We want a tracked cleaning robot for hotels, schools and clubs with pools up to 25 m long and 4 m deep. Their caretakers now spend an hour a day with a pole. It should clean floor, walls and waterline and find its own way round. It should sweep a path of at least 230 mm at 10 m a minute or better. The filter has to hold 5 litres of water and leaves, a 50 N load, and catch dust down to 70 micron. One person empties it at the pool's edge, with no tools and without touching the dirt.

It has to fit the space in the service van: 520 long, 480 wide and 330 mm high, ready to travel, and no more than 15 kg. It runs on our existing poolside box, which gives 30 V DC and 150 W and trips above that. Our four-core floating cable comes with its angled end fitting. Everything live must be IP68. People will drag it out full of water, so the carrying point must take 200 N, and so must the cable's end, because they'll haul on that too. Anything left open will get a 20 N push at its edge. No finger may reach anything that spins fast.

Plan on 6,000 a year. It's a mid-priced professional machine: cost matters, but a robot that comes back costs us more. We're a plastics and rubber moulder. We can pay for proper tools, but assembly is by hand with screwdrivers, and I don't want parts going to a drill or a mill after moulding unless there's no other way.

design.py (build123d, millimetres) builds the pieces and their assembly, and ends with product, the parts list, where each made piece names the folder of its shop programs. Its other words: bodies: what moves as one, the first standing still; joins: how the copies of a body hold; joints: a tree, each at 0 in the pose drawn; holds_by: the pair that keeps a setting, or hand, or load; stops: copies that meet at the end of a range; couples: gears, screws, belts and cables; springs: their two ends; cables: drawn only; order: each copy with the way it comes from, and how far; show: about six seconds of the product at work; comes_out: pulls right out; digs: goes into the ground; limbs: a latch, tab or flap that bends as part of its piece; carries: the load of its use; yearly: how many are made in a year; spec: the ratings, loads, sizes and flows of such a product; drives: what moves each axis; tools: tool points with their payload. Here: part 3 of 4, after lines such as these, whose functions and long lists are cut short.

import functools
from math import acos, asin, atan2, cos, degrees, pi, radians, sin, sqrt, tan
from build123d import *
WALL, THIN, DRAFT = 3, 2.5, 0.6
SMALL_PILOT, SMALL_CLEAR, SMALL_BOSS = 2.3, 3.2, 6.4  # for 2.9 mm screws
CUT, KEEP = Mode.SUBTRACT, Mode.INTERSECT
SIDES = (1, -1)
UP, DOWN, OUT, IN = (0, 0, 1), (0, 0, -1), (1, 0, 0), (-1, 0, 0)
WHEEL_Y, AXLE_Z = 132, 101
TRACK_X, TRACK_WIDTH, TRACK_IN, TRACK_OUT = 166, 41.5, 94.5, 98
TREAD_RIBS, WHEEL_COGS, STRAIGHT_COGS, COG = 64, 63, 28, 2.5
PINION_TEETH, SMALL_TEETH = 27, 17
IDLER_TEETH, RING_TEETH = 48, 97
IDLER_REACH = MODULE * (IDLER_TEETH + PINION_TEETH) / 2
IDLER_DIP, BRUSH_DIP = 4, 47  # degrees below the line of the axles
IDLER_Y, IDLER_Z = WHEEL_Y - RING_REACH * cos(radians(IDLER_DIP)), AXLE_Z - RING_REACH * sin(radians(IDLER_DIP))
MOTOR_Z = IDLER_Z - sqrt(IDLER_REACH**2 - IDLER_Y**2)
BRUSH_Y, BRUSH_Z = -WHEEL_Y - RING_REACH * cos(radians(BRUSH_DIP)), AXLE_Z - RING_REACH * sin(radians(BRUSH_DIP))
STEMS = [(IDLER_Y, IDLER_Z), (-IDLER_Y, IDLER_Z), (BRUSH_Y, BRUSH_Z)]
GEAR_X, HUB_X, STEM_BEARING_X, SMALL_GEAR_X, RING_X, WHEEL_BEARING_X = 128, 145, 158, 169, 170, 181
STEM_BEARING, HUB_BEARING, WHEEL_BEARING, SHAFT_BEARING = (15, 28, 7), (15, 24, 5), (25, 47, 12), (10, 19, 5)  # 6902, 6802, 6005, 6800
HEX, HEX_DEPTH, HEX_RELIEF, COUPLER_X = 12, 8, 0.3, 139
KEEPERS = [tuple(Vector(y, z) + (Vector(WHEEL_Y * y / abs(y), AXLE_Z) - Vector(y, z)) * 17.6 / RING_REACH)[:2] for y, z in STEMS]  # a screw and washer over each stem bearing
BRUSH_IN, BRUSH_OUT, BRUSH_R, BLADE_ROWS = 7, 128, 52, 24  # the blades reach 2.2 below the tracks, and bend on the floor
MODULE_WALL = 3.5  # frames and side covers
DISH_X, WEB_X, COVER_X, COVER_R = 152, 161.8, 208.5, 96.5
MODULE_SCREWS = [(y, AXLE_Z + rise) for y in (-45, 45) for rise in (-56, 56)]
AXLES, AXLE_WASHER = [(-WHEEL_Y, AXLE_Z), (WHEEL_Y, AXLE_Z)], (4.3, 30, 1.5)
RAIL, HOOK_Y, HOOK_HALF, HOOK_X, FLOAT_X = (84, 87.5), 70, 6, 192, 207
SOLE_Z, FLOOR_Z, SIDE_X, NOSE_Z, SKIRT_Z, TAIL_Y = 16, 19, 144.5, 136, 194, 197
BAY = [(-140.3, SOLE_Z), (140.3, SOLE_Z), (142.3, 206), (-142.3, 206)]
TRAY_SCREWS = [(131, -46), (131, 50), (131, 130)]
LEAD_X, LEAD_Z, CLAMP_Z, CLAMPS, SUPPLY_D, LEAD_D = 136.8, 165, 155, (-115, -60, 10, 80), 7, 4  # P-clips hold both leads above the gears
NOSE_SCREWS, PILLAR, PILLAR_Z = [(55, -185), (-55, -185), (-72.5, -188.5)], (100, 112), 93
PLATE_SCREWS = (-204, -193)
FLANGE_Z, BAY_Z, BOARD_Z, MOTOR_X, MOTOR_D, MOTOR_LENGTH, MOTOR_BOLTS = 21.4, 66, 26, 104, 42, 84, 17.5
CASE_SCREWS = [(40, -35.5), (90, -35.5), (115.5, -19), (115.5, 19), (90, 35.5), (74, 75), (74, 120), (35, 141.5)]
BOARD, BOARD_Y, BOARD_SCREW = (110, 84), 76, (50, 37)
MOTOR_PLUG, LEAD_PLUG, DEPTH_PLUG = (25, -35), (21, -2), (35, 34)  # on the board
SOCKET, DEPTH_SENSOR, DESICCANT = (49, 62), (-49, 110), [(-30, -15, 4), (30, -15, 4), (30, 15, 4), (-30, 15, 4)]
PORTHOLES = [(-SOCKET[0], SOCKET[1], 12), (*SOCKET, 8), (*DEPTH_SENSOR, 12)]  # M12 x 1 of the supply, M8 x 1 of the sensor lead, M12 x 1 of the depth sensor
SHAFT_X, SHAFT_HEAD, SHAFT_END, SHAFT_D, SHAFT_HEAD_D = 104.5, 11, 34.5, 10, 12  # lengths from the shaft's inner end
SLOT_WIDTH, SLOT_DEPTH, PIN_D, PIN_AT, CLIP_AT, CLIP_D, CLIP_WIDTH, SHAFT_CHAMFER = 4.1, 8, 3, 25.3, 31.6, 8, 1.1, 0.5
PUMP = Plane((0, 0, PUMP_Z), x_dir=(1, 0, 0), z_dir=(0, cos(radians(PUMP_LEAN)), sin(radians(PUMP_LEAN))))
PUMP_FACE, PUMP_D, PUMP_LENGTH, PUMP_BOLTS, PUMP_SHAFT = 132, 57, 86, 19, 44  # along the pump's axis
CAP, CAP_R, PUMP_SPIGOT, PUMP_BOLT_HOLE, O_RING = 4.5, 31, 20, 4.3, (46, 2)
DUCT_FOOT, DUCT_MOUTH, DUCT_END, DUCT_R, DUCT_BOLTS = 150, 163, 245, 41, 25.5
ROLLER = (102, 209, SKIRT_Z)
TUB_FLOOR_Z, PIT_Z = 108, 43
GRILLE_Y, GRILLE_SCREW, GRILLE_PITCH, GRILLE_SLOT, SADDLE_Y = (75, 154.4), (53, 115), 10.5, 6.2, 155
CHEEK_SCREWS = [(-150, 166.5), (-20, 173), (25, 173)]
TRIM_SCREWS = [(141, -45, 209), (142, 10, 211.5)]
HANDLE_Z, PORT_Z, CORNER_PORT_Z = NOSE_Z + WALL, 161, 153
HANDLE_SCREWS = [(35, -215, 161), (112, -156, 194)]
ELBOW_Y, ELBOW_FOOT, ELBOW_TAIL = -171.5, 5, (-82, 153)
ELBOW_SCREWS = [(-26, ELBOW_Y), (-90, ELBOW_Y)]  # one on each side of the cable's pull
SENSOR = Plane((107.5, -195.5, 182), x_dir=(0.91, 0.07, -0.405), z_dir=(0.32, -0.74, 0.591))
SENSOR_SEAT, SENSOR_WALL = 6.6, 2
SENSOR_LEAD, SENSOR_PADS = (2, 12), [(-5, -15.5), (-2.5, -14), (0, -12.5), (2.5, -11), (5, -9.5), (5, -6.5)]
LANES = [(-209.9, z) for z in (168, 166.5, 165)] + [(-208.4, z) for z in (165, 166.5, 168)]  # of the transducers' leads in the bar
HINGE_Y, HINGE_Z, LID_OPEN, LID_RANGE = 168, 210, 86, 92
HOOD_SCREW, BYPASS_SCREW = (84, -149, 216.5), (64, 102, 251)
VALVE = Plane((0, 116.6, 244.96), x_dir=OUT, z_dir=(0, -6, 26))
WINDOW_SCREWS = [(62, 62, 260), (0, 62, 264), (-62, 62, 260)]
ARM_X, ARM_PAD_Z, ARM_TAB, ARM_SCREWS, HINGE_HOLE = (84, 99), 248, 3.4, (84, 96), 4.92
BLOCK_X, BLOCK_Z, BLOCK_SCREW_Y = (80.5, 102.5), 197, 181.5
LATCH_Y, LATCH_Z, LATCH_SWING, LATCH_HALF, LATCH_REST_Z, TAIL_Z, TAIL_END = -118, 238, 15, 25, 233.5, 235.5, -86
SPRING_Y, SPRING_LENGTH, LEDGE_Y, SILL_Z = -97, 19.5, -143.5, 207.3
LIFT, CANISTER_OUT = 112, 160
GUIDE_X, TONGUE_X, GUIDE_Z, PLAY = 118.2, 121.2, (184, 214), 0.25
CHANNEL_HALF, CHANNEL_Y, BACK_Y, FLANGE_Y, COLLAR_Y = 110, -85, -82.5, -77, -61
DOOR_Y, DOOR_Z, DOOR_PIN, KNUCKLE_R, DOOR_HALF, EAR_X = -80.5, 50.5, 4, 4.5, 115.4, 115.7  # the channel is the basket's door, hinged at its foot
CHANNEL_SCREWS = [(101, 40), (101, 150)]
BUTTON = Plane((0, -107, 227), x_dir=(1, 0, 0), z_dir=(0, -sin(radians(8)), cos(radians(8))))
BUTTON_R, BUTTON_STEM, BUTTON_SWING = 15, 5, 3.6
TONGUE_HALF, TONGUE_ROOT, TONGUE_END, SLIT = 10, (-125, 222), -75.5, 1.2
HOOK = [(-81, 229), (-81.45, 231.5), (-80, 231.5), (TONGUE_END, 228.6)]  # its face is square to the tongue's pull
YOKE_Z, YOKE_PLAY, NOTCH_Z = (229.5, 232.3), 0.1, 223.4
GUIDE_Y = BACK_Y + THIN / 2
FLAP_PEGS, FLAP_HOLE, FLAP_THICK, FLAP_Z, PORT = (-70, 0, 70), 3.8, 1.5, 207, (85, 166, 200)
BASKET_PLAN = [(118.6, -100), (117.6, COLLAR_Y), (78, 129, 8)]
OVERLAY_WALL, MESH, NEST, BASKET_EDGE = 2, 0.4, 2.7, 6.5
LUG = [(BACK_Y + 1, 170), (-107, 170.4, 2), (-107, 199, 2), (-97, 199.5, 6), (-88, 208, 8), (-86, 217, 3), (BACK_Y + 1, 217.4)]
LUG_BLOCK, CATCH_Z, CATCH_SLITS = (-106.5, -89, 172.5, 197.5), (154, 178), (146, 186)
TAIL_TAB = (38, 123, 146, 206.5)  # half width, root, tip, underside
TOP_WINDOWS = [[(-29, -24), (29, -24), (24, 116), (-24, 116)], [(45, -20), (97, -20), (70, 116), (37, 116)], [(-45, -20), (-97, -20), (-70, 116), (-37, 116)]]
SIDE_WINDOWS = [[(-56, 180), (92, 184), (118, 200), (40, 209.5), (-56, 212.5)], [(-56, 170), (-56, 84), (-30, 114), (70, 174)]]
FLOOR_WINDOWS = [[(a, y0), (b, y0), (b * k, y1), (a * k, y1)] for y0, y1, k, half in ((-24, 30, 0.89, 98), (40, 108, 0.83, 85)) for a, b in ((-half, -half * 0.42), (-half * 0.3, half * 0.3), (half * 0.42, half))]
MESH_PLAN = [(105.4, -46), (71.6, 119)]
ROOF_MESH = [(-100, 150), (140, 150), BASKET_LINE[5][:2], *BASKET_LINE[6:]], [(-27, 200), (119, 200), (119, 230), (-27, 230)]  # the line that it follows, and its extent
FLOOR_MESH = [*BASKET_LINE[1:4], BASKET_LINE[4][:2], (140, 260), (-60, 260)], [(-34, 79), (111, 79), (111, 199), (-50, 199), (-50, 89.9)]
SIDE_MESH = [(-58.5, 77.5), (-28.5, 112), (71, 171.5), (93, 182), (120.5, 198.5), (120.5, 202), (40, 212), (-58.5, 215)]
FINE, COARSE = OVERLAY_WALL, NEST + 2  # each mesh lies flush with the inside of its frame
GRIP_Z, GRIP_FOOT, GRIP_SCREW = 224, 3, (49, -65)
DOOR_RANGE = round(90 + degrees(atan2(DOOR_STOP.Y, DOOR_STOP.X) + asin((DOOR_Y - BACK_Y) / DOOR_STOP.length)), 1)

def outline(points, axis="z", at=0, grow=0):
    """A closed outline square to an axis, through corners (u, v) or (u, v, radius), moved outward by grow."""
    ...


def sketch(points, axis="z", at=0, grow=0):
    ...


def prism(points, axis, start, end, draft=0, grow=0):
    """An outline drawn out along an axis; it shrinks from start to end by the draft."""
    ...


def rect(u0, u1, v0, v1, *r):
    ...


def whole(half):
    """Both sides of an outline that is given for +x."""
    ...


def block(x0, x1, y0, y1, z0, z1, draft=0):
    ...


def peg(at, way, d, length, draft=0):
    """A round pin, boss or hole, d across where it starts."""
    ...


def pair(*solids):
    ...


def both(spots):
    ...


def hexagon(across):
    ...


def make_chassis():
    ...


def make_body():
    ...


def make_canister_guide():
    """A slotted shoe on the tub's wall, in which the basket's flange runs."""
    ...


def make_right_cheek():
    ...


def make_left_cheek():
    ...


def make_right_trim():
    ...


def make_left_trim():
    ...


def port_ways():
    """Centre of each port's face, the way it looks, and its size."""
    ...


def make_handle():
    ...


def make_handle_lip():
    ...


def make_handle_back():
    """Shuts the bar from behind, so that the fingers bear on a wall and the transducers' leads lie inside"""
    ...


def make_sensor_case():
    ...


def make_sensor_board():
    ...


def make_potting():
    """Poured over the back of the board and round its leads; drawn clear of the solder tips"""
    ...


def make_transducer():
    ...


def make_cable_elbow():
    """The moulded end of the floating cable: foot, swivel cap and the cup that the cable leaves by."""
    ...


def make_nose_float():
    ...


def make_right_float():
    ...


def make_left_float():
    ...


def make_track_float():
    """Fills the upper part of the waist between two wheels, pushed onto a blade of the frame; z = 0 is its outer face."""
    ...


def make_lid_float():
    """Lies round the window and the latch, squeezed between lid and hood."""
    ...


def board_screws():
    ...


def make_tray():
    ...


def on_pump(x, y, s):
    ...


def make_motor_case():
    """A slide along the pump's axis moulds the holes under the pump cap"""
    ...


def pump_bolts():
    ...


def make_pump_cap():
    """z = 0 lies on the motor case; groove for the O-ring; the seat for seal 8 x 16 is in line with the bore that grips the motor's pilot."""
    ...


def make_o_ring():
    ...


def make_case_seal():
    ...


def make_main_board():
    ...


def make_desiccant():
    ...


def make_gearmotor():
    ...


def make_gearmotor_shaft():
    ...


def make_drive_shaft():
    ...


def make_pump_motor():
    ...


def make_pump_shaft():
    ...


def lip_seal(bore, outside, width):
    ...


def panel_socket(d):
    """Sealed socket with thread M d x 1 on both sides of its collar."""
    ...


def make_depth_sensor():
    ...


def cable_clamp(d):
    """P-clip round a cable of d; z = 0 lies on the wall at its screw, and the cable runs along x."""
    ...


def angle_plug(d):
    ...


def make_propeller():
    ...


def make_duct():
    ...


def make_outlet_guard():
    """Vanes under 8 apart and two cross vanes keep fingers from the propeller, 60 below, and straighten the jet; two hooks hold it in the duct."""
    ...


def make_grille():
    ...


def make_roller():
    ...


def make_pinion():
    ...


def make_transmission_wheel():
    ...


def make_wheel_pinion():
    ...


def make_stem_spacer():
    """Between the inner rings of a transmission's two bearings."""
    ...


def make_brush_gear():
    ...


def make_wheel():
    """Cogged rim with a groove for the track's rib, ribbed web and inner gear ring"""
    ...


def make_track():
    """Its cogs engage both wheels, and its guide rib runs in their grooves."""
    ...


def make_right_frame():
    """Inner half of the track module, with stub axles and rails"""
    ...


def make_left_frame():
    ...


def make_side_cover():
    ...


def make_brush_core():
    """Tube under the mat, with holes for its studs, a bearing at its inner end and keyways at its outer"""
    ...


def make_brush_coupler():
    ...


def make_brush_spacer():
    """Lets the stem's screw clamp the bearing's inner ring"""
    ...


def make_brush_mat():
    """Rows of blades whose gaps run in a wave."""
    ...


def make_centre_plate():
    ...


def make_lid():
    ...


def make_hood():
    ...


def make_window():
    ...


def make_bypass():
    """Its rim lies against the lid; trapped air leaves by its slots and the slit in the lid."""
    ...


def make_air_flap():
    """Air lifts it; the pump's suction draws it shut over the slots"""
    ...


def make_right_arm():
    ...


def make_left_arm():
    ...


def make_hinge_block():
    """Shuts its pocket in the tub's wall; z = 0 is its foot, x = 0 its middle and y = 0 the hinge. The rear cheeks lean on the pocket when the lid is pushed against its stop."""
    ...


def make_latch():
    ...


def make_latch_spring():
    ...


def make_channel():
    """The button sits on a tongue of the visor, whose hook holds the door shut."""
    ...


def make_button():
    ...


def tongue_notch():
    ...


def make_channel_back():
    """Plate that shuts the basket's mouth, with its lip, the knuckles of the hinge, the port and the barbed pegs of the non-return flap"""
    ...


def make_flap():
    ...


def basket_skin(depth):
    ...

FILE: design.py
def basket_windows(border):
    """Cutters from above, from below and from the near side."""
    return ([prism(w, "z", 206, 240, grow=-border) - basket_skin(8) for w in TOP_WINDOWS],
            [prism(w, "z", 60, 197, grow=-border) & prism([(-40, 60), (130, 60), (130, 203), (-40, 130)], "x", -120, 120) for w in FLOOR_WINDOWS],
            [prism(w, "x", 130, 60, grow=-border) & prism([(108, -61), (130, -61), (130, 129), (70, 129)], "z", 60, 230) for w in SIDE_WINDOWS])


def ahead_of(y):
    return block(-140, 140, -140, y, 0, 260)


def grip_notches():
    return [block(x - 4, x + 4, -90, y + 4, 215, 230) for x, y in both([GRIP_SCREW])]


def catch_openings(end):
    """The window for the basket's catch, and the slits that let its strap spring."""
    return [prism(rect(-72.2, -66, *CATCH_Z), "x", 112, end), *[prism(rect(FLANGE_Y - 1, -69, z - 0.7, z + 0.7), "x", 112, end) for z in CATCH_SLITS]]


def bent_mesh(depth, line, extent, more=0):
    """The panel of the roof or the floor: flat gauze, bent one way only."""
    with BuildPart() as panel:
        add(prism(line, "x", -120, 120, grow=MESH - depth))
        add(prism(line, "x", -120, 120, grow=-depth - more), mode=CUT)
        add(prism(extent, "x", -120, 120), mode=KEEP)
        add(prism(whole(MESH_PLAN), "z", 60, 230), mode=KEEP)
    return panel.part


SIDE_RUN = (Vector(BASKET_PLAN[2][:2]) - Vector(BASKET_PLAN[1])).normalized()
SIDE_PANEL = [((y - COLLAR_Y) / SIDE_RUN.Y, z) for y, z in SIDE_MESH]


def side_mesh(more=0):
    with BuildPart() as panel:
        extrude(sketch(SIDE_PANEL), MESH + more, dir=UP)
    return panel.part


def on_side(side, depth):
    """The place of a side panel whose inner face lies at a depth."""
    x = BASKET_PLAN[1][0] - (depth - MESH) / SIDE_RUN.Y
    return Plane((side * x, COLLAR_Y, 0), x_dir=(side * SIDE_RUN.X, SIDE_RUN.Y, 0), z_dir=(SIDE_RUN.Y, -side * SIDE_RUN.X, 0)).location * Pos(Z=-MESH if side > 0 else 0)


def mesh_beds(depth):
    """The room that the four panels take in the frame that is moulded over them."""
    return [bent_mesh(depth, *panel, 0.3) for panel in (ROOF_MESH, FLOOR_MESH)] + pair(side_mesh(0.3).moved(on_side(-1, depth)))


def make_overlay():
    top, floor, side = basket_windows(0)
    half, root, tip, low = TAIL_TAB
    with BuildPart() as overlay:
        add(basket_skin(0))
        add(prism(rect(-half, half, low, low + THIN), "y", root, tip, DRAFT) & prism(whole([(half + 1, root), (half - 2, tip, 5)]), "z", low, low + THIN))  # tab to pull it off by
        add([basket_skin(OVERLAY_WALL), ahead_of(FLANGE_Y + 0.2)], mode=CUT)
        add(top + floor + pair(*side, *catch_openings(125)), mode=CUT)
        add(grip_notches() + mesh_beds(FINE), mode=CUT)
    return overlay.part


def make_basket():
    top, floor, side = basket_windows(3.5)
    r = KNUCKLE_R + 0.5
    ear = [(DOOR_Y - r, DOOR_Z - r, r - 0.1), (DOOR_Y + r, DOOR_Z - r, r - 0.1), (DOOR_Y + r, DOOR_Z + 3), (FLANGE_Y - 0.4, DOOR_Z + r), (FLANGE_Y - 0.4, 60), (BACK_Y, 60), (BACK_Y, DOOR_Z + r + 1), (DOOR_Y - r, DOOR_Z + 3)]
    cheek = lambda end: prism(rect(EAR_X, GUIDE_X, 30, 230), "y", BACK_Y, end, DRAFT)
    with BuildPart() as basket:
        add([basket_skin(NEST) - ahead_of(BACK_Y), prism(rect(-TONGUE_X, TONGUE_X, 56, GRIP_Z - 2, 6), "y", BACK_Y, BACK_Y + THIN), prism(rect(-116.6, 116.6, 57.5, GRIP_Z - 2.6, 2), "y", FLANGE_Y, BACK_Y, -DRAFT)])
        add(basket_skin(COARSE), mode=CUT)
        add(top + floor + pair(*side), mode=CUT)
        add(pair(prism(LUG, "x", 110, 120) & cheek(-110), prism(rect(*LUG_BLOCK, 2), "x", GUIDE_X - 1, TONGUE_X, 1) - prism(rect(*LUG_BLOCK, 2), "x", GUIDE_X, TONGUE_X, -1, -2)))  # lugs that flank the door
        add(pair(*[prism(ear, "x", 110, 120) & cheek(end) for end in (-90, -70)]))  # ears of the hinge
        add(pair(peg((EAR_X - 1, DOOR_Y, DOOR_Z), OUT, DOOR_PIN + 0.2, 5)), mode=CUT)
        add(pair(prism([(114, -72), (116.6, -72), (116.6, -69.5), (114, -65.5)], "z", CATCH_Z[0] + 0.5, CATCH_Z[1] - 0.5)))  # ribbed catches of the overlay
        add(pair(*[block(116, 117, -73, -68, z - 0.6, z + 0.6) for z in range(CATCH_Z[0] + 4, CATCH_Z[1] - 2, 4)]), mode=CUT)
        add([prism(rect(x - 3.4, x + 3.4, GRIP_Z - 5.5, GRIP_Z), "y", BACK_Y, y + 3.4) for x, y in both([GRIP_SCREW])])
        add(prism(whole([(112, GRIP_Z - 3), (96, GRIP_Z + 4)]), "y", BACK_Y, BACK_Y + THIN))  # this rib carries the grip's pull to the sides
        add([*[peg((*p, GRIP_Z), DOWN, SMALL_PILOT, 8) for p in both([GRIP_SCREW])], tongue_notch(), *mesh_beds(COARSE)], mode=CUT)
    return basket.part


def grip_bow(grow):
    return prism(whole([(53, GRIP_Z - 20), (47, 261, 20)]), "y", -62, -20, grow=grow) & prism(rect(-70, 70, -55, -32), "z", GRIP_Z - 10, 270, 2, grow)


def yoke_window():
    """The door's hook stands in it."""
    (y0, z0), (y1, z1) = HOOK[:2]
    face = lambda z: y0 - YOKE_PLAY + (y1 - y0) * (z - z0) / (z1 - z0)
    return Solid.make_loft([outline(rect(-TONGUE_HALF - 2.4, TONGUE_HALF + 2.4, face(z), TONGUE_END + 2, 2), "z", z) for z in (YOKE_Z[0] - 1, YOKE_Z[1] + 1)], True)


def under_yoke():
    return prism(whole([(22, GRIP_Z - 1), (21.9, GRIP_Z), (15, YOKE_Z[0])]), "y", -95, -68)


def make_grip():
    """The bow stands upright on its foot plate and does not fold"""
    low, high = YOKE_Z
    with BuildPart() as grip:
        extrude(sketch(whole([(58, -79.6, 3), (58, -28, 4)]), at=GRIP_Z), GRIP_FOOT, dir=UP)
        add(pair(block(55.2, 57.8, -76, -34, GRIP_Z + 1, GRIP_Z + 9, 1) & prism([(-76, GRIP_Z), (-76, GRIP_Z + 3), (-68, GRIP_Z + 9), (-52, GRIP_Z + 9), (-34, GRIP_Z + 3), (-34, GRIP_Z)], "x", 50, 60)))
        add(grip_bow(0) - block(-80, 80, -70, 0, 190, GRIP_Z))
        add(prism(whole([(27, GRIP_Z), (16, high)]), "y", -80, -67) & block(-30, 30, -79.6, -68, GRIP_Z, high, DRAFT))  # yoke
        add(prism(whole([(16, -79), (14.5, -94, 1)]), "z", low, high) - peg((0, BUTTON.origin.Y, low), UP, 2 * BUTTON_R + 5, 4))
        add([grip_bow(-THIN), prism(whole([(43, GRIP_Z - 5), (38, 250, 13)]), "y", -68, -20) - block(-60, 60, -31, 0, 200, GRIP_Z + GRIP_FOOT)], mode=CUT)
        add([under_yoke(), yoke_window(), *[peg((*p, GRIP_Z), UP, SMALL_CLEAR, GRIP_FOOT) for p in both([GRIP_SCREW])]], mode=CUT)
    return grip.part


# ---------------------------------------------------------------- standard parts
def tapping(d, length):
    head, high = 1.9 * d, 0.83 * d
    with BuildPart() as screw:
        revolve(sketch([(0, -length), (0.1 * d, -length), (d / 2, 0.8 * d - length), (d / 2, 0), (head / 2, 0), (head / 2, 0.58 * high), (0.335 * head, high), (0, high)], "y"), Axis.Z)
        add([block(-d / 2, d / 2, -0.1 * d, 0.1 * d, high / 2, high), block(-0.1 * d, 0.1 * d, -d / 2, d / 2, high / 2, high)], mode=CUT)
    return screw.part


def pan_screw(d, length, head, high):
    with BuildPart() as screw:
        revolve(sketch([(0, -length), (0.38 * d, -length), (d / 2, 0.12 * d - length), (d / 2, 0), (head / 2, 0), (head / 2, 0.45 * high), (0.3 * head, high), (0, high)], "y"), Axis.Z)
    return screw.part


def ring(bore, outside, width):
    with BuildPart() as tube:
        revolve(sketch(rect(bore / 2, outside / 2, 0, width), "y"), Axis.Z)
    return tube.part


def bearing(bore, outside, width):
    """Inner and outer ring."""
    split = bore + 0.32 * (outside - bore)
    return ring(bore, split, width), ring(split + 0.4, outside, width)


def dowel(d, length):
    with BuildPart() as pin:
        Cylinder(d / 2, length, align=(Align.CENTER, Align.CENTER, Align.MIN))
        chamfer(pin.edges().filter_by(GeomType.CIRCLE), d / 10)
    return pin.part


def make_clip():
    with BuildPart() as clip:
        add(ring(CLIP_D, 16, 1))
        add(block(0, 9, -3.3, 3.3, 0, 1), mode=CUT)
    return clip.part


def thin_nut(d, across_flats):
    with BuildPart() as nut:
        extrude(sketch(hexagon(across_flats)), d / 2, dir=UP)
        Hole(d / 2)
    return nut.part


# ---------------------------------------------------------------- places
def on_axle(side, x, y, z, turn=0):
    """A round piece on an axis across the robot, its z outboard; turn counts from the rear upward on both sides."""
    return Plane((side * x, y, z), x_dir=(0, side, 0), z_dir=(side, 0, 0)).location * Rot(Z=90 + side * (turn - 90))


def facing(at, way):
    return Plane(at, z_dir=way).location


def across(spots, way):
    """Places on both sides, for parts that point outboard (1) or inboard (-1)."""
    return [facing((side * x, y, z), (side * way, 0, 0)) for side in SIDES for x, y, z in spots]


def bay_x(z):
    (x0, z0), (x1, z1) = BAY[1:3]
    return x0 + (x1 - x0) * (z - z0) / (z1 - z0)


def on_wall(side, y):
    """A clamp's place on the inside of the chassis's sloping wall."""
    way = Vector(-side, 0, bay_x(CLAMP_Z + 1) - bay_x(CLAMP_Z))
    return Plane((side * bay_x(CLAMP_Z), y, CLAMP_Z), x_dir=(0, -side, 0), z_dir=way).location

def gear_turns():
    """How the rear and front transmission, the brush gear and the two wheels stand when all teeth mesh."""
    idlers, wheels = [], []
    for end in SIDES:
        toward = 90 - end * degrees(acos((IDLER_Z - MOTOR_Z) / IDLER_REACH))
        idler = toward + 180 + 180 / IDLER_TEETH + (toward - PINION_TURN) * PINION_TEETH / IDLER_TEETH
        toward = 270 - end * (90 - IDLER_DIP)
        ring_turns = [toward + ((idler - toward) * SMALL_TEETH + 360 * k) / RING_TEETH for k in range(RING_TEETH)]
        wheels.append(min(ring_turns, key=lambda turn: -cos(radians((turn - 90) * WHEEL_COGS))))
        idlers.append(idler)
    toward = 180 + BRUSH_DIP
    brush_turns = [toward + ((wheels[1] - toward) * RING_TEETH + 360 * k) / SMALL_TEETH for k in range(SMALL_TEETH)]
    return [*idlers, min(brush_turns, key=lambda turn: abs(turn % 60 - 30))], wheels


PINION_TURN = 270
STEM_TURNS, WHEEL_TURNS = gear_turns()
BRUSH_TURN = 240 + STEM_TURNS[2] % 60  # on its gear's hexagon, a brush stands with its seam downward
OPEN = Pos(0, HINGE_Y, HINGE_Z) * Rot(X=-LID_OPEN) * Pos(0, -HINGE_Y, -HINGE_Z)
RAISED = Pos(Z=LIFT)


def opened(x, y, z):
    return [round(v, 2) for v in (OPEN * Pos(x, y, z)).position]


if __name__ == "__main__":
    drives = lambda x: [on_axle(side, x, 0, MOTOR_Z, PINION_TURN) for side in SIDES]
    stems = lambda x, which: [on_axle(side, x, *STEMS[k], STEM_TURNS[k]) for side in SIDES for k in which]
    wheels = lambda x: [on_axle(side, x, end * WHEEL_Y, AXLE_Z, turn) for side in SIDES for end, turn in zip(SIDES, WHEEL_TURNS)]
    brush_places = [on_axle(side, 0, BRUSH_Y, BRUSH_Z, BRUSH_TURN) for side in SIDES]
    pump = lambda s, x=0, y=0: PUMP.location * Pos(x, y, s)
    idlers, brushes = (0, 1), (2,)
    screw12, screw16, screw20, screw25, small_screw = tapping(4, 12), tapping(4, 16), tapping(4, 20), tapping(4, 25), tapping(2.9, 9.5)
    m3, m4, long_m4, washer3, washer4 = pan_screw(3, 10, 5.6, 2.4), pan_screw(4, 10, 8, 3.1), pan_screw(4, 16, 8, 3.1), ring(3, 7, 0.6), ring(4, 9, 1)
    (stem_inner, stem_outer), (wheel_inner, wheel_outer), (shaft_inner, shaft_outer) = bearing(*STEM_BEARING), bearing(*WHEEL_BEARING), bearing(*SHAFT_BEARING)
    gearmotor, gearmotor_shaft, drive_shaft, shaft_seal, drive_pin, clip = make_gearmotor(), make_gearmotor_shaft(), make_drive_shaft(), lip_seal(10, 19, 5), dowel(PIN_D, 16), make_clip()
    pinion, transmission_wheel, wheel_pinion, brush_gear = make_pinion(), make_transmission_wheel(), make_wheel_pinion(), make_brush_gear()
    wheel, track, side_cover, roller, track_float = make_wheel(), make_track(), make_side_cover(), make_roller(), make_track_float()
    axle_washer, keeper_washer, axle_end, stem_face = ring(*AXLE_WASHER), ring(3.2, 9, 0.8), WHEEL_BEARING_X + WHEEL_BEARING[2], STEM_BEARING_X + STEM_BEARING[2]
    brush_core, brush_coupler, brush_spacer, brush_mat = make_brush_core(), make_brush_coupler(), make_brush_spacer(), make_brush_mat()
    socket_nut, transducer, (hub_inner, hub_outer), stem_spacer = thin_nut(12, 18), make_transducer(), bearing(*HUB_BEARING), make_stem_spacer()
    supply_clamp, lead_clamp = cable_clamp(SUPPLY_D), cable_clamp(LEAD_D)
    supply_port, sensor_port, depth_port = (Pos(x, y, BAY_Z) for x, y, d in PORTHOLES)
    hinge_block, hinge_pin, guide = make_hinge_block(), dowel(5, 22), make_canister_guide()
    coarse_side, fine_side, door_pin = side_mesh(), side_mesh(), dowel(DOOR_PIN, 16)
    block_x, arm_x, shoulder = sum(BLOCK_X) / 2, sum(ARM_X) / 2, SHAFT_X + SHAFT_HEAD
    motor_bolts = lambda x: [(x, 0, MOTOR_Z + s * MOTOR_BOLTS) for s in SIDES]
    assembly = Compound(children=[
        Location() * make_chassis(),  # Chassis-1
        Location() * make_body(),  # Body-1
        *[Pos(Y=GUIDE_Y) * Rot(Z=turn) * guide for turn in (0, 180)],  # Canister guide
        Location() * make_right_cheek(),  # Right cheek-1
        Location() * make_left_cheek(),  # Left cheek-1
        Location() * make_right_trim(),  # Right trim-1
        Location() * make_left_trim(),  # Left trim-1
        Location() * make_handle(),  # Handle-1
        Location() * make_handle_lip(),  # Handle lip-1
        Location() * make_handle_back(),  # Handle back-1
        SENSOR.location * make_sensor_case(),  # Sensor case-1
        SENSOR.location * Pos(Z=-SENSOR_SEAT - 1.6) * make_sensor_board(),  # Sensor board-1
        SENSOR.location * make_potting(),  # Potting-1
        *[facing(at, way) * transducer for at, way, d in port_ways()],  # Transducer
        Location() * make_cable_elbow(),  # Cable elbow-1
        Location() * make_nose_float(),  # Nose float-1
        Location() * make_right_float(),  # Right float-1
        Location() * make_left_float(),  # Left float-1
        *[on_axle(side, FLOAT_X, 0, AXLE_Z, 90 - side * 90) * track_float for side in SIDES],  # Track float
        *[on_axle(side, *ROLLER) * roller for side in SIDES],  # Tail roller
        Location() * make_tray(),  # Tray-1
        Location() * make_motor_case(),  # Motor case-1
        Location() * make_case_seal(),  # Case seal-1
        Pos(0, BOARD_Y, BOARD_Z) * make_main_board(),  # Main board-1
        Pos(Z=FLOOR_Z) * make_desiccant(),  # Desiccant-1
        supply_port * panel_socket(12),  # Socket-1
        sensor_port * panel_socket(8),  # Sensor socket-1
        depth_port * make_depth_sensor(),  # Depth sensor-1
        *[port * Pos(Z=-WALL - 6) * Rot(Z=30) * socket_nut for port in (supply_port, depth_port)],  # Socket nut
        sensor_port * Pos(Z=-WALL - 4) * Rot(Z=30) * thin_nut(8, 13),  # Sensor nut-1
        supply_port * angle_plug(12),  # Plug-1
        sensor_port * angle_plug(8),  # Sensor plug-1
        *[on_wall(-1, y) * supply_clamp for y in CLAMPS],  # Supply clamp
        *[on_wall(1, y) * lead_clamp for y in CLAMPS],  # Lead clamp
        *[on_axle(side, MOTOR_X, 0, MOTOR_Z) * gearmotor for side in SIDES],  # Gearmotor
        *[place * gearmotor_shaft for place in drives(MOTOR_X)],  # Gearmotor shaft
        *[place * drive_shaft for place in drives(SHAFT_X)],  # Drive shaft
        *[place * shaft_inner for place in drives(shoulder)],  # Shaft bearing inner
        *[place * shaft_outer for place in drives(shoulder)],  # Shaft bearing outer
        *[place * shaft_seal for place in drives(shoulder + 5.3)],  # Shaft seal
        *[place * Pos(X=-8) * Rot(Y=90) * drive_pin for place in drives(SHAFT_X + PIN_AT)],  # Drive pin
        *[place * pinion for place in drives(GEAR_X)],  # Pinion
        *[place * clip for place in drives(SHAFT_X + CLIP_AT + 0.05)],  # Clip
        pump(PUMP_FACE) * make_pump_motor(),  # Pump motor-1
        pump(PUMP_FACE) * make_pump_shaft(),  # Pump shaft-1
        pump(PUMP_FACE + WALL) * make_pump_cap(),  # Pump cap-1
        pump(PUMP_FACE + WALL + 0.75) * make_o_ring(),  # O-ring-1
        pump(PUMP_FACE + WALL + 2.5) * lip_seal(8, 16, 5),  # Pump seal-1
        pump(0) * make_propeller(),  # Propeller-1
        pump(0) * make_duct(),  # Duct-1
        pump(0) * make_outlet_guard(),  # Outlet guard-1
        Location() * make_grille(),  # Grille-1
        *[place * transmission_wheel for place in stems(GEAR_X, idlers)],  # Transmission wheel
        *[place * wheel_pinion for place in stems(STEM_BEARING_X, idlers)],  # Wheel pinion
        *[place * brush_gear for place in stems(STEM_BEARING_X, brushes)],  # Brush gear
        *[place * hub_inner for place in stems(HUB_X, idlers)],  # Hub bearing inner
        *[place * hub_outer for place in stems(HUB_X, idlers)],  # Hub bearing outer
        *[place * stem_spacer for place in stems(0, idlers)],  # Stem spacer
        *[place * stem_inner for place in stems(STEM_BEARING_X, idlers) + stems(STEM_BEARING_X, brushes) + stems(BRUSH_IN - 1.5, brushes)],  # Stem bearing inner
        *[place * stem_outer for place in stems(STEM_BEARING_X, idlers) + stems(STEM_BEARING_X, brushes) + stems(BRUSH_IN - 1.5, brushes)],  # Stem bearing outer
        *[place * brush_core for place in brush_places],  # Brush core
        *[place * brush_coupler for place in brush_places],  # Brush coupler
        *[place * brush_spacer for place in brush_places],  # Brush spacer
        *[place * brush_mat for place in brush_places],  # Brush mat
        Location() * make_centre_plate(),  # Centre plate-1
        Location() * make_right_frame(),  # Right frame-1
        Location() * make_left_frame(),  # Left frame-1
        *[place * wheel for place in wheels(RING_X)],  # Wheel
        *[place * wheel_inner for place in wheels(WHEEL_BEARING_X)],  # Wheel bearing inner
        *[place * wheel_outer for place in wheels(WHEEL_BEARING_X)],  # Wheel bearing outer
        *[on_axle(side, TRACK_X, 0, AXLE_Z, 90 - side * 90) * track for side in SIDES],  # Track
        *[on_axle(side, COVER_X, 0, AXLE_Z, 90 - side * 90) * side_cover for side in SIDES],  # Side cover
        *[Pos(side * block_x, HINGE_Y, BLOCK_Z) * hinge_block for side in SIDES],  # Hinge block
        *[on_axle(side, BLOCK_X[0], HINGE_Y, HINGE_Z) * hinge_pin for side in SIDES],  # Hinge pin
        OPEN * make_lid(),  # Lid-1
        OPEN * make_hood(),  # Hood-1
        OPEN * make_window(),  # Window-1
        OPEN * make_lid_float(),  # Lid float-1
        OPEN * make_bypass(),  # Bypass-1
        OPEN * VALVE.location * make_air_flap(),  # Air flap-1
        OPEN * make_right_arm(),  # Right arm-1
        OPEN * make_left_arm(),  # Left arm-1
        OPEN * make_latch(),  # Latch-1
        OPEN * on_axle(1, -35, LATCH_Y, LATCH_Z) * dowel(4, 70),  # Latch pin-1
        OPEN * Pos(0, SPRING_Y, TAIL_Z) * make_latch_spring(),  # Latch spring-1
        RAISED * make_channel(),  # Channel-1
        RAISED * make_channel_back(),  # Channel back-1
        RAISED * Pos(BUTTON.origin) * make_button(),  # Button-1
        RAISED * Pos(0, BACK_Y + FLAP_THICK, FLAP_Z) * Rot(X=90) * make_flap(),  # Flap-1
        RAISED * make_basket(),  # Basket-1
        RAISED * bent_mesh(COARSE, *ROOF_MESH),  # Coarse roof mesh-1
        RAISED * bent_mesh(COARSE, *FLOOR_MESH),  # Coarse floor mesh-1
        *[RAISED * on_side(side, COARSE) * coarse_side for side in SIDES],  # Coarse side mesh
        RAISED * make_overlay(),  # Overlay-1
        RAISED * bent_mesh(FINE, *ROOF_MESH),  # Fine roof mesh-1
        RAISED * bent_mesh(FINE, *FLOOR_MESH),  # Fine floor mesh-1
        *[RAISED * on_side(side, FINE) * fine_side for side in SIDES],  # Fine side mesh
        RAISED * make_grip(),  # Grip-1
        *[RAISED * on_axle(side, GUIDE_X - 16, DOOR_Y, DOOR_Z) * door_pin for side in SIDES],  # Door pin
        *[facing((*p, SOLE_Z), DOWN) * screw12 for p in both(TRAY_SCREWS)],  # Tray screw
        *[facing((*p, SOLE_Z), DOWN) * screw16 for p in both(CASE_SCREWS)],  # Case screw
        *[facing((*p, PILLAR_Z - WALL), DOWN) * screw12 for p in both([PILLAR])],  # Pillar screw
        *[Pos(*p, HANDLE_Z) * screw12 for p in NOSE_SCREWS],  # Nose screw
        *[Pos(*p, HANDLE_Z + ELBOW_FOOT) * screw16 for p in ELBOW_SCREWS],  # Elbow screw
        *[Pos(0, y, NOSE_Z) * screw12 for y in PLATE_SCREWS],  # Plate screw
        *[place * screw16 for place in across([(WEB_X + MODULE_WALL, *p) for p in MODULE_SCREWS], 1)],  # Module screw
        *[place * screw12 for place in across([(bay_x(z), y, z) for y, z in CHEEK_SCREWS], -1)],  # Cheek screw
        *[place * small_screw for place in across(TRIM_SCREWS, -1)],  # Trim screw
        *[place * axle_washer for place in across([(axle_end, *p) for p in AXLES], 1)],  # Axle washer
        *[place * screw12 for place in across([(axle_end + AXLE_WASHER[2], *p) for p in AXLES], 1)],  # Axle screw
        *[place * keeper_washer for place in across([(stem_face, *p) for p in KEEPERS], 1)],  # Keeper washer
        *[place * small_screw for place in across([(stem_face + 0.8, *p) for p in KEEPERS], 1)],  # Keeper screw
        *[place * screw20 for place in stems(HUB_X + 3, idlers)],  # Stem screw
        *[place * screw25 for place in stems(COUPLER_X + 3, brushes)],  # Brush screw
        *[on_wall(side, y) * Pos(Z=2) * small_screw for side in SIDES for y in CLAMPS],  # Clamp screw
        *[facing((x, y, z - THIN), DOWN) * screw12 for x, y, z in both(HANDLE_SCREWS)],  # Handle screw
        *[facing((side * block_x, BLOCK_SCREW_Y, BLOCK_Z - WALL), DOWN) * screw12 for side in SIDES],  # Block screw
        *[Pos(*p, TUB_FLOOR_Z + THIN) * small_screw for p in both([GRILLE_SCREW])],  # Grille screw
        *[Pos(*p, BOARD_Z + 1.6) * small_screw for p in board_screws()],  # Board screw
        *[pump(DUCT_FOOT + WALL, s * DUCT_BOLTS) * screw12 for s in SIDES],  # Duct screw
        *[place * washer3 for place in across(motor_bolts(MOTOR_X + 4), 1)],  # Motor washer
        *[place * m3 for place in across(motor_bolts(MOTOR_X + 4.5), 1)],  # Motor screw
        *[pump(PUMP_FACE + WALL + CAP, *p) * washer4 for p in pump_bolts()],  # Pump washer
        *[pump(PUMP_FACE + WALL + CAP + 0.8, *p) * long_m4 for p in pump_bolts()],  # Pump screw
        pump(PUMP_FACE + PUMP_SHAFT + 3) * m4,  # Propeller screw-1
        *[OPEN * facing((side * arm_x, y, ARM_PAD_Z - ARM_TAB), DOWN) * screw12 for side in SIDES for y in ARM_SCREWS],  # Arm screw
        *[OPEN * facing(p, DOWN) * screw16 for p in WINDOW_SCREWS],  # Window screw
        *[OPEN * facing(p, DOWN) * small_screw for p in both([HOOD_SCREW])],  # Hood screw
        *[OPEN * facing(p, DOWN) * small_screw for p in both([BYPASS_SCREW])],  # Bypass screw
        *[RAISED * facing((x, BACK_Y, z), (0, 1, 0)) * small_screw for x, z in both(CHANNEL_SCREWS)],  # Channel screw
        *[RAISED * Pos(*p, GRIP_Z + GRIP_FOOT) * small_screw for p in both([GRIP_SCREW])],  # Grip screw
    ])


# ---------------------------------------------------------------- the product
def made(name, material, finish, **more):
    return {name: {"folder": name.lower().replace(" ", "_"), "material": material, "finish": finish, **more}}


def bought(kind, *names, **more):
    return {name: {"bought": kind, **more} for name in names}


def copies(name, *numbers):
    return [f"{name}-{k}" for k in numbers or (1,)]


def run(name, first, count):
    return copies(name, *range(first, first + count))


def put(names, way=None, travel=30, **more):
    return {"put": [names] if isinstance(names, str) else names, **({"from": list(way), "travel": travel} if way else {}), **more}


def tapped(d, pitch, depth, spots, z=0):
    return [{"male": False, "d": d, "pitch": pitch, "from": [x, y, z], "to": [x, y, z - depth]} for x, y in spots]


def fine_thread(d, *spans):
    return [{"male": True, "d": d, "pitch": 1, "from": [0, 0, z0], "to": [0, 0, z1]} for z0, z1 in spans]


def hinge(name, at, axis=OUT, on="hull", **more):
    return {"name": name, "type": "hinge", "on": on, "moves": name, "at": list(at), "axis": list(axis), **more}


BLACK, GREY, LIGHT, ORANGE, WHITE, GAUZE = "#1b1b1d plastic", "#6f727b plastic", "#b4b4b6 plastic", "#fa7a14 plastic", "#ecece8 plastic", "#d3d1d0 fabric"
ACETAL = "acetal (POM)"  # all gears: they run in water, which oils them and would swell nylon
A4 = {"material": "stainless steel 316", "finish": "stainless steel"}
HARD = {"material": "stainless steel 420", "finish": "stainless steel"}
ALONG_PUMP = tuple(round(v, 4) for v in PUMP.z_dir)
LID_UP = tuple(round(v, 4) for v in (Rot(X=-LID_OPEN) * Pos(Z=1)).position)
LID_DOWN = tuple(-v for v in LID_UP)
LID_AFT = tuple((Rot(X=-LID_OPEN) * Pos(Y=1)).position)
FORE, AFT = (0, -1, 0), (0, 1, 0)
COARSE_MESH, FINE_MESH = ([f"{grade} roof mesh-1", f"{grade} floor mesh-1", *copies(f"{grade} side mesh", 1, 2)] for grade in ("Coarse", "Fine"))
SIDE_NAMES = [(1, 1, "right"), (2, -1, "left")]
bodies, joints, couples, joins, drives = {"hull": ["Chassis-1"]}, [], [], [], []
case_steps, gear_steps, brush_steps, side_steps = [], [], [], []
for n, side, name in SIDE_NAMES:
    outward, inward, title = (side, 0, 0), (-side, 0, 0), name.title()
    drive, brush, core = f"{name} drive", f"{name} brush", n + 6
    bodies[drive] = [f"{piece}-{n}" for piece in ("Gearmotor shaft", "Drive shaft", "Shaft bearing inner", "Drive pin", "Pinion", "Clip")]
    bodies[brush] = [f"{piece}-{n}" for piece in ("Brush core", "Brush coupler", "Brush spacer", "Brush mat", "Brush gear")] + [f"Brush screw-{n}", f"Stem bearing inner-{n + 4}", f"Stem bearing outer-{core}"]
    bodies[f"{name} roller"] = copies("Tail roller", n)
    joints += [hinge(drive, (side * GEAR_X, 0, MOTOR_Z)), hinge(brush, (side * 70, BRUSH_Y, BRUSH_Z)), hinge(f"{name} roller", (side * ROLLER[0], *ROLLER[1:]))]
    drives.append({"joint": drive, "by": [f"Gearmotor-{n}", f"Gearmotor shaft-{n}"], "rated": 0.8, "peak": 2, "speed": 1200})
    joins += [[f"{a}-{n}", b, how] for a, b, how in (("Shaft bearing inner", f"Drive shaft-{n}", "press"), ("Shaft bearing outer", "Motor case-1", "press"), ("Shaft seal", "Motor case-1", "press"),
                                                     ("Drive pin", f"Drive shaft-{n}", "press"), ("Clip", f"Drive shaft-{n}", "snap"), ("Brush mat", f"Brush core-{n}", "snap"),
                                                     ("Brush coupler", f"Brush core-{n}", "press"), ("Hinge pin", f"Hinge block-{n}", "press"), ("Canister guide", "Body-1", "glue"))]
    joins += [[f"Stem bearing outer-{n + 4}", "Chassis-1", "press"], [f"{title} float-1", "Body-1", "press"], [f"Track float-{n}", f"{title} frame-1", "press"], [f"Side cover-{n}", f"{title} frame-1", "snap"]]
    # the inner bearing of a brush is a push fit, shut in between the shoulders of core and centre plate
    joins += [[f"Stem bearing outer-{core}", f"Brush core-{n}", "press"], [f"Stem bearing inner-{core}", "Centre plate-1", "press"]]
    for k, end, where in ((2 * n - 1, 1, "rear"), (2 * n, -1, "front")):
        idler, wheel_name = f"{name} {where} transmission", f"{name} {where} wheel"
        bodies[idler] = [f"{piece}-{k}" for piece in ("Transmission wheel", "Wheel pinion", "Stem screw", "Stem bearing inner", "Hub bearing inner", "Stem spacer")]
        bodies[wheel_name] = [f"Wheel-{k}", f"Wheel bearing outer-{k}"]
        joints += [hinge(idler, (side * STEM_BEARING_X, end * IDLER_Y, IDLER_Z)), hinge(wheel_name, (side * WHEEL_BEARING_X, end * WHEEL_Y, AXLE_Z))]
        couples.append({"follows": idler, "drive": drive, "ratio": -PINION_TEETH / IDLER_TEETH, "between": [f"Transmission wheel-{k}", f"Pinion-{n}"]})
        couples.append({"follows": wheel_name, "drive": idler, "ratio": SMALL_TEETH / RING_TEETH, "between": [f"Wheel-{k}", f"Wheel pinion-{k}"]} if end > 0 else
                       {"follows": wheel_name, "drive": f"{name} rear wheel", "between": [f"Wheel-{k}", f"Wheel-{k - 1}"], "belt": f"Track-{n}"})
        joins += [[f"Stem bearing outer-{k}", "Chassis-1", "press"], [f"Hub bearing outer-{k}", "Chassis-1", "press"], [f"Wheel bearing outer-{k}", f"Wheel-{k}", "snap"]]
    couples.append({"follows": brush, "drive": f"{name} front wheel", "ratio": RING_TEETH / SMALL_TEETH, "between": [f"Brush gear-{n}", f"Wheel-{2 * n}"]})
    two, stem_set = (2 * n - 1, 2 * n), (2 * n - 1, 2 * n, n + 4)
    case_steps += [put([f"Gearmotor-{n}", f"Gearmotor shaft-{n}"], path=[[-side * 10, 0, 0], [0, 0, -100]]),
                   {"group": f"{name} shaft", "steps": [put(f"Drive shaft-{n}"), put([f"Shaft bearing inner-{n}", f"Shaft bearing outer-{n}"], outward, 40)]},
                   put(f"@{name} shaft", outward, 40), put(f"Shaft seal-{n}", outward),
                   put(copies("Motor washer", *two), outward), put(copies("Motor screw", *two), outward),  # the shaft centres the motor before its screws are tightened
                   put(f"Drive pin-{n}", UP), put(f"Pinion-{n}", outward), put(f"Clip-{n}", UP)]
    brush_steps += [{"group": brush, "steps": [put(f"Brush core-{n}"), put([f"Stem bearing inner-{core}", f"Stem bearing outer-{core}"], inward), put(f"Brush coupler-{n}", outward)]}]
    gear_steps += [put(copies("Transmission wheel", *two), path=[[-side * 14, 0, 0], [0, 0, 170]]), put(f"Brush spacer-{n}", outward),
                   *[put([f"Hub bearing inner-{k}", f"Hub bearing outer-{k}"], outward) for k in two], put(copies("Stem spacer", *two), outward),
                   *[put([f"Stem bearing inner-{k}", f"Stem bearing outer-{k}"], outward) for k in stem_set], put(run("Keeper washer", 3 * n - 2, 3), outward), put(run("Keeper screw", 3 * n - 2, 3), outward),
                   put([*copies("Wheel pinion", *two), f"Brush gear-{n}"], outward, 50), put([*copies("Stem screw", *two), f"Brush screw-{n}"], outward, 60)]
    side_steps += [{"group": f"{name} cheek", "steps": [put(f"{title} cheek-1"), put(f"{title} trim-1", outward, 40), put(copies("Trim screw", *two), inward)]},
                   put(f"@{name} cheek", outward, 70), put(run("Cheek screw", 3 * n - 2, 3), inward),
                   *[{"group": f"wheel {k}", "steps": [put(f"Wheel-{k}"), put([f"Wheel bearing inner-{k}", f"Wheel bearing outer-{k}"], outward)]} for k in two],
                   {"group": f"{name} module", "steps": [put(f"{title} frame-1"), *[put(f"@wheel {k}", outward, 40) for k in two],
                                                         put(copies("Axle washer", *two), outward), put(copies("Axle screw", *two), outward), put(f"Track-{n}", in_place="wound")]},
                   put(f"@{name} module", outward, 40), put(run("Module screw", 4 * n - 3, 4), outward, 60), put(f"Track float-{n}", outward, 50), put(f"Side cover-{n}", outward)]


# Supply: 30 V DC, 5 A from the poolside box, which trips on overload, through the floating cable (two cores, and two for RS-485), its elbow and the M12 socket to J1 of the main board, fused at 6.3 A. D2 clamps surges on the RS-485 pair.
# Running, the drives take about 4.2 A. U7 measures the inlet current; at 4.8 A the controller throttles the pump first, so that the tracks keep their peak.
# 3.3 V, 0.5 A from U1 feeds controller, gyro and accelerometer (U6), line driver, the motors' Hall encoders and the depth sensor (J7). 12 V, 0.1 A from U10 feeds the gate driver and the sensor block.
# Gearmotors, 30 V, 0.9 A: one DRV8871 each, which limits at 2.4 A; J2 and J3 take the six cores of motor and encoder.
# Pump motor, 30 V, 3.3 A: MOSFET Q1, J4. U9 cuts each pulse at 4.2 A, which is its peak torque; the controller stops it after 1 s at that limit (jammed) or under 1 A (out of the water).
# Sensor block with its six transducers and the compass: J5, through the M8 socket, which the supply's plug does not fit. There are no brakes, and the stop button is on the poolside box.
def wire(d, finish, *points):
    return {"d": d, "finish": finish, "through": [["hull", [round(v, 2) for v in at], [round(v, 3) for v in way]] for at, way in points]}


def handed(side, *points):
    return [((side * x, y, z), (side * u, v, w)) for (x, y, z), (u, v, w) in points]


def along_hull(side):
    """Through the clamps, 21 above the gears, and down behind them to the plug."""
    plug_x, plug_y, plug_z = SOCKET[0], SOCKET[1] + 16, BAY_Z + 20.5
    return handed(side, ((135.5, -148, 157), (0, 1, 0.2)), *[((LEAD_X, y, LEAD_Z), AFT) for y in (CLAMPS[0] - 4, *CLAMPS[1:], 119)], ((LEAD_X, 145, LEAD_Z - 26), DOWN), ((LEAD_X - 2, 145, plug_z + 30), DOWN),
                  ((LEAD_X - 32, 145, plug_z), IN), ((plug_x + 28, 143, plug_z), IN), ((plug_x, 115, plug_z), FORE), ((plug_x, plug_y, plug_z), FORE))


def on_board(x, y, height):
    return (x, BOARD_Y + y, BOARD_Z + 1.6 + height), DOWN


def to_board(x, y):
    return on_board(x, y, 11), on_board(x, y, 0)


# each lead in the motor case lies in a loop and is 100 to 200 long: it is plugged in while the case stands on edge beside the tray
def socket_lead(side):
    (x, y), (inner, near) = SOCKET, LEAD_PLUG
    return wire(4, "black rubber", *handed(side, ((x, y, BAY_Z - 12), DOWN), ((x, y + 13, 41), AFT), ((x, 111, 41), AFT), (((x + inner) / 2, 125, 46), (-1, 0, 0.2)), ((inner, 111, 52), FORE),
                                           ((inner, BOARD_Y + near + 13, 52), FORE), *to_board(inner, near)))


def gearmotor_lead(side):
    x, y = MOTOR_PLUG
    return wire(4, "grey rubber", *handed(side, ((x, 0, MOTOR_Z - 16), DOWN), ((x + 15, -10, 41), (1, -0.3, 0)), ((78, -14, 38), OUT), ((92, 0, 38), AFT), ((78, 14, 38), IN), ((x + 15, 12, 47), (-1, 0, 0.3)),
                                          ((x, BOARD_Y + y - 13, 52), AFT), *to_board(x, y)))


def to_sensor(k, at, way):
    """From the back of a transducer, inside the bar of the handle and behind its screws, to its pad on the sensor board."""
    back, (y, z), depth = Vector(at) - Vector(way) * 11, LANES[k], 7 + 1.3 * k
    behind = lambda spot, far: SENSOR.from_local_coords((*spot, -SENSOR_SEAT - 1.6 - far))
    row = (behind(SENSOR_PADS[1], 0) - behind(SENSOR_PADS[0], 0)).normalized()
    turn = [((back.X + 6, back.Y + 5, back.Z + 1), (1, 0, 0.4))] if back.X < 0 else []
    bar = [((x, y, z), OUT) for x in (-68, -30, 6, 33, 68) if back.X + 9 < x]
    fan = [(behind(SENSOR_PADS[0], depth) - row * 5, row), *([(behind(SENSOR_PADS[k], depth) - row * 4, row)] if k else [])] if bar else []
    return wire(1.2, "grey rubber", (back, -Vector(way)), *turn, *bar, *fan, (behind(SENSOR_PADS[k], depth - 4 if bar else 3), SENSOR.z_dir), (behind(SENSOR_PADS[k], 0), SENSOR.z_dir))


sensor_tail = SENSOR.from_local_coords((*SENSOR_LEAD, -SENSOR_SEAT - 1.6))
cables = [wire(SUPPLY_D, "black rubber", ((ELBOW_TAIL[0], ELBOW_Y, ELBOW_TAIL[1]), IN), ((-112, ELBOW_Y, ELBOW_TAIL[1]), IN), *along_hull(-1)),
          wire(LEAD_D, "black rubber", (sensor_tail, -SENSOR.z_dir), (sensor_tail - SENSOR.z_dir * 3, -SENSOR.z_dir), ((108, -171, 168), DOWN), ((121, -169, 154), (1, 0.3, 0)), *along_hull(1)),
          *[socket_lead(side) for side in SIDES], *[gearmotor_lead(side) for side in SIDES],
          wire(4, "red rubber", (on_pump(-12, 18, PUMP_FACE - PUMP_LENGTH), -PUMP.z_dir), ((-14, -7, 40), FORE), ((0, -21, 40), OUT), ((14, -7, 42), (0, 1, 0.1)), ((0, BOARD_Y + MOTOR_PLUG[1] - 13, 53), AFT), *to_board(0, MOTOR_PLUG[1])),
          wire(2, "grey rubber", ((*DEPTH_SENSOR, BAY_Z - 12), DOWN), ((DEPTH_SENSOR[0] + 7, DEPTH_SENSOR[1], 47), OUT), ((DEPTH_PLUG[0] - 8, DEPTH_SENSOR[1], 47), OUT), *to_board(*DEPTH_PLUG)),
          *[to_sensor(k, at, way) for k, (at, way, d) in enumerate(port_ways())]]

product = {
    "name": "Tracked commercial pool cleaner",
    "yearly": 6000,
    "pieces": {
        **made("Chassis", "PP-GF30", BLACK), **made("Body", "ASA", GREY), **made("Canister guide", "ASA", GREY), **made("Right cheek", "ASA", GREY), **made("Left cheek", "ASA", GREY),
        **made("Right trim", "ASA", ORANGE), **made("Left trim", "ASA", ORANGE), **made("Handle", "ASA", ORANGE), **made("Handle lip", "ASA", ORANGE), **made("Handle back", "ASA", ORANGE),
        **made("Sensor case", "ASA", WHITE), **made("Sensor board", "FR4", "green"), **made("Main board", "FR4", "green"),
        **made("Nose float", "foam", "dark grey foam"), **made("Right float", "foam", "dark grey foam"), **made("Left float", "foam", "dark grey foam"), **made("Lid float", "foam", "dark grey foam"),
        **made("Track float", "foam", "dark grey foam"), **made("Tail roller", ACETAL, BLACK), **made("Tray", "PP-GF30", BLACK), **made("Motor case", "PP-GF30", BLACK), **made("Pump cap", "PP-GF30", BLACK), **made("Case seal", "rubber EPDM", "black rubber"),
        **made("Drive shaft", "stainless steel 316", "stainless steel"), **made("Pinion", ACETAL, WHITE), **made("Transmission wheel", ACETAL, WHITE),
        **made("Wheel pinion", ACETAL, BLACK), **made("Stem spacer", ACETAL, BLACK), **made("Brush gear", ACETAL, BLACK), **made("Propeller", "PP-GF30", BLACK), **made("Duct", "ASA", BLACK), **made("Outlet guard", "ASA", BLACK), **made("Grille", "ASA", "#8b8b8e plastic"),
        **made("Brush core", "PP", BLACK), **made("Brush coupler", ACETAL, BLACK), **made("Brush spacer", ACETAL, BLACK), **made("Brush mat", "TPE", "#a9a9ab rubber"), **made("Centre plate", ACETAL, "#4a4b50 plastic"),
        **made("Right frame", "PP-GF30", BLACK), **made("Left frame", "PP-GF30", BLACK), **made("Wheel", ACETAL, BLACK), **made("Track", "rubber EPDM", "black rubber"), **made("Side cover", "ASA", "#262628 plastic"),
        **made("Hinge block", ACETAL, BLACK), **made("Right arm", ACETAL, BLACK), **made("Left arm", ACETAL, BLACK), **made("Lid", "ASA", ORANGE), **made("Hood", "ASA", "#cfd0d4 plastic"),
        **made("Window", "PC", "#6c6f77 plastic"), **made("Bypass", "ASA", "#cfd0d4 plastic"), **made("Air flap", "rubber EPDM", "black rubber"), **made("Latch", ACETAL, "#8f9094 plastic"), **made("Latch spring", "stainless steel 304", "stainless steel"),
        **made("Channel", "PP", LIGHT), **made("Channel back", "PP", LIGHT), **made("Button", "PP", "#eef23c plastic"), **made("Flap", "rubber EPDM", "black rubber"),
        **made("Basket", "PP", BLACK), **made("Overlay", "PP", LIGHT), **made("Grip", "PP", BLACK),
        # polyester gauze: 150 micron in the basket, 60 micron in the overlay
        **made("Coarse roof mesh", "fabric", GAUZE), **made("Coarse floor mesh", "fabric", GAUZE), **made("Coarse side mesh", "fabric", GAUZE),
        **made("Fine roof mesh", "fabric", "clear"), **made("Fine floor mesh", "fabric", "clear"), **made("Fine side mesh", "fabric", "clear"),
        **bought("geared DC motor 42 mm, 30 V 17 W, 200 rpm, with Hall encoder", "Gearmotor", grams=540, material="steel", finish="zinc steel", threads=tapped(3, 0.5, 7, [(0, MOTOR_BOLTS), (0, -MOTOR_BOLTS)])),
        **bought("geared DC motor 42 mm, 30 V 17 W, 200 rpm, with Hall encoder", "Gearmotor shaft", grams=7, material="steel", finish="steel"),
        **bought("DC motor 57 mm, 30 V 100 W, 2800 rpm", "Pump motor", grams=1080, material="steel", finish="zinc steel", threads=tapped(4, 0.7, 11, pump_bolts())),
        **bought("DC motor 57 mm, 30 V 100 W, 2800 rpm", "Pump shaft", grams=24, material="stainless steel 316", finish="stainless steel", threads=tapped(4, 0.7, 10, [(0, 0)], PUMP_SHAFT)),
        **bought("twin-lip shaft seal 10 x 19 x 5", "Shaft seal", grams=2, material="rubber NBR", finish="black rubber"),
        **bought("O-ring 46 x 2", "O-ring", grams=0.6, material="rubber EPDM", finish="black rubber"),
        **bought("twin-lip shaft seal 8 x 16 x 5", "Pump seal", grams=2, material="rubber NBR", finish="black rubber"),
        **bought("sealed ultrasonic transducer 16 mm, 200 kHz", "Transducer", grams=6, material="PBT-GF30", finish=BLACK),
        **bought("angled strain relief of the floating cable, 4 cores, 400 N", "Cable elbow", grams=36, material="PA6-GF30", finish=BLACK),
        **bought("sealed panel socket M12 T-coded, 4 pins, 63 V 12 A, IP68", "Socket", grams=9, material="PA6-GF30", finish=BLACK,
                 threads=fine_thread(12, (0, -12), (3, 12))),
        **bought("sealed panel socket M8 B-coded, 5 pins, 30 V 3 A, IP68", "Sensor socket", grams=5, material="PA6-GF30", finish=BLACK, threads=fine_thread(8, (0, -12), (3, 12))),
        **bought("angle plug M8 B-coded with screw ring, 5 pins, 30 V 3 A, IP68", "Sensor plug", grams=6, material="PA6-GF30", finish=BLACK, threads=tapped(8, 1, 9, [(0, 0)], 12)),

        **bought("sealed pressure and temperature sensor M12 x 1, 2 bar, 3.3 V, I2C", "Depth sensor", grams=8, material="PBT-GF30", finish=BLACK, threads=fine_thread(12, (0, -12))),
        **bought("nylon P-clip for 7 mm cable", "Supply clamp", grams=0.6, material="PA6", finish=BLACK), **bought("nylon P-clip for 4 mm cable", "Lead clamp", grams=0.5, material="PA6", finish=BLACK),
        **bought("angle plug M12 T-coded with screw ring, 4 pins, 63 V 12 A, IP68", "Plug", grams=12, material="PA6-GF30", finish=BLACK, threads=tapped(12, 1, 9, [(0, 0)], 12)),
        **bought("epoxy potting compound", "Potting", grams=2, material="resin", finish=BLACK),
        **bought("silica gel 15 g in a nonwoven bag", "Desiccant", grams=15, material="felt", finish="white"),
        **bought("BEARING 6800", "Shaft bearing inner", "Shaft bearing outer"), **bought("BEARING 6005", "Wheel bearing inner", "Wheel bearing outer", **A4),
        **bought("BEARING 6902", "Stem bearing inner", "Stem bearing outer", **HARD), **bought("BEARING 6802", "Hub bearing inner", "Hub bearing outer", **HARD),
        **bought("ISO2338 3x16", "Drive pin", **A4), **bought("ISO2338 5x22", "Hinge pin", **A4), **bought("ISO2338 4x70", "Latch pin", **A4), **bought("ISO2338 4x16", "Door pin", **A4),
        **bought("DIN6799 8", "Clip", **A4), **bought("ISO4035 M12x1", "Socket nut"), **bought("ISO4035 M8x1", "Sensor nut"),
        **bought("bonded sealing washer M3, 7 across, EPDM in stainless", "Motor washer", grams=0.1, material="rubber EPDM", finish="black rubber"),
        **bought("bonded sealing washer M4, 9 across, EPDM in stainless", "Pump washer", grams=0.2, material="rubber EPDM", finish="black rubber"),
        **bought("penny washer 4.3 x 30 x 1.5", "Axle washer", grams=8, **A4), **bought("large washer DIN 9021 3.2 x 9 x 0.8", "Keeper washer", grams=0.35, **A4),
        # the machine screws carry a locking patch; the thread-forming ones lock in the plastic, and hexagons carry the gears' torque
        **bought("ISO7045 M3x10", "Motor screw", **A4), **bought("ISO7045 M4x10", "Propeller screw", **A4), **bought("ISO7045 M4x16", "Pump screw", **A4), **bought("TAPPING 4x20", "Stem screw", **A4), **bought("TAPPING 4x25", "Brush screw", **A4),
        **bought("TAPPING 4x12", "Tray screw", "Pillar screw", "Nose screw", "Plate screw", "Cheek screw", "Handle screw", "Block screw", "Duct screw", "Axle screw", "Arm screw", **A4),
        **bought("TAPPING 4x16", "Case screw", "Elbow screw", "Module screw", "Window screw", **A4),
        **bought("TAPPING 2.9x9.5", "Trim screw", "Grille screw", "Board screw", "Hood screw", "Bypass screw", "Channel screw", "Grip screw", "Keeper screw", "Clamp screw", **A4),
    },
    "bodies": {
        **bodies,
        "propeller": ["Pump shaft-1", "Propeller-1", "Propeller screw-1"],
        "lid": ["Lid-1", "Hood-1", "Window-1", "Lid float-1", "Bypass-1", "Air flap-1", "Right arm-1", "Left arm-1", "Latch pin-1", "Latch spring-1", *run("Arm screw", 1, 4), *run("Window screw", 1, 3), *run("Hood screw", 1, 2), *run("Bypass screw", 1, 2)],
        "latch": ["Latch-1"],
        "canister": ["Basket-1", *COARSE_MESH, "Overlay-1", *FINE_MESH, "Grip-1", *run("Grip screw", 1, 2)],
        "door": ["Channel-1", "Channel back-1", "Button-1", "Flap-1", *run("Channel screw", 1, 4), *run("Door pin", 1, 2)],
    },
    "joins": [
        *joins, ["Pump seal-1", "Pump cap-1", "press"], ["Pump motor-1", "Pump cap-1", "press"], ["Desiccant-1", "Tray-1", "press"], ["Nose float-1", "Chassis-1", "press"], ["Outlet guard-1", "Duct-1", "snap"],
        ["Handle lip-1", "Handle-1", "glue"], ["Handle back-1", "Handle-1", "glue"], ["Sensor case-1", "Handle-1", "glue"], ["Sensor board-1", "Sensor case-1", "glue"], ["Potting-1", "Sensor case-1", "glue"], *[[name, "Handle-1", "glue"] for name in run("Transducer", 1, 6)],
        ["Button-1", "Channel-1", "weld"], ["Flap-1", "Channel back-1", "snap"], ["Air flap-1", "Bypass-1", "press"], *[[name, "Channel back-1", "press"] for name in run("Door pin", 1, 2)],
        *[["Basket-1", name, "overmould"] for name in COARSE_MESH], *[["Overlay-1", name, "overmould"] for name in FINE_MESH], ["Overlay-1", "Basket-1", "snap"],
    ],
    "joints": [
        *joints, hinge("propeller", on_pump(0, 0, PUMP_FACE), ALONG_PUMP),
        {"name": "canister", "type": "slide", "on": "hull", "moves": "canister", "at": [0, -100, 150], "axis": [0, 0, 1], "range": [-LIFT, CANISTER_OUT], "comes_out": True, "holds_by": "hand"},
        hinge("lid", (0, HINGE_Y, HINGE_Z), IN, range=[-LID_OPEN, LID_RANGE - LID_OPEN], after={"canister": -LIFT, "latch": LATCH_SWING}, holds_by="posed"),
        hinge("latch", opened(0, LATCH_Y, LATCH_Z), OUT, "lid", range=[0, LATCH_SWING]),
        hinge("door", (0, DOOR_Y, DOOR_Z + LIFT), OUT, "canister", range=[0, DOOR_RANGE], after={"canister": CANISTER_OUT, "button": BUTTON_SWING}, holds_by=["Channel-1", "Grip-1"]),
    ],
    "limbs": [{"name": "button", "of": "Channel-1", "box": [[-TONGUE_HALF - 0.5, TONGUE_ROOT[0], 219], [TONGUE_HALF + 0.5, TONGUE_END + 1, 233]], "at": [0, TONGUE_ROOT[0], TONGUE_ROOT[1] + LIFT], "axis": list(IN),
               "range": [0, BUTTON_SWING], "with": ["Button-1"]}],
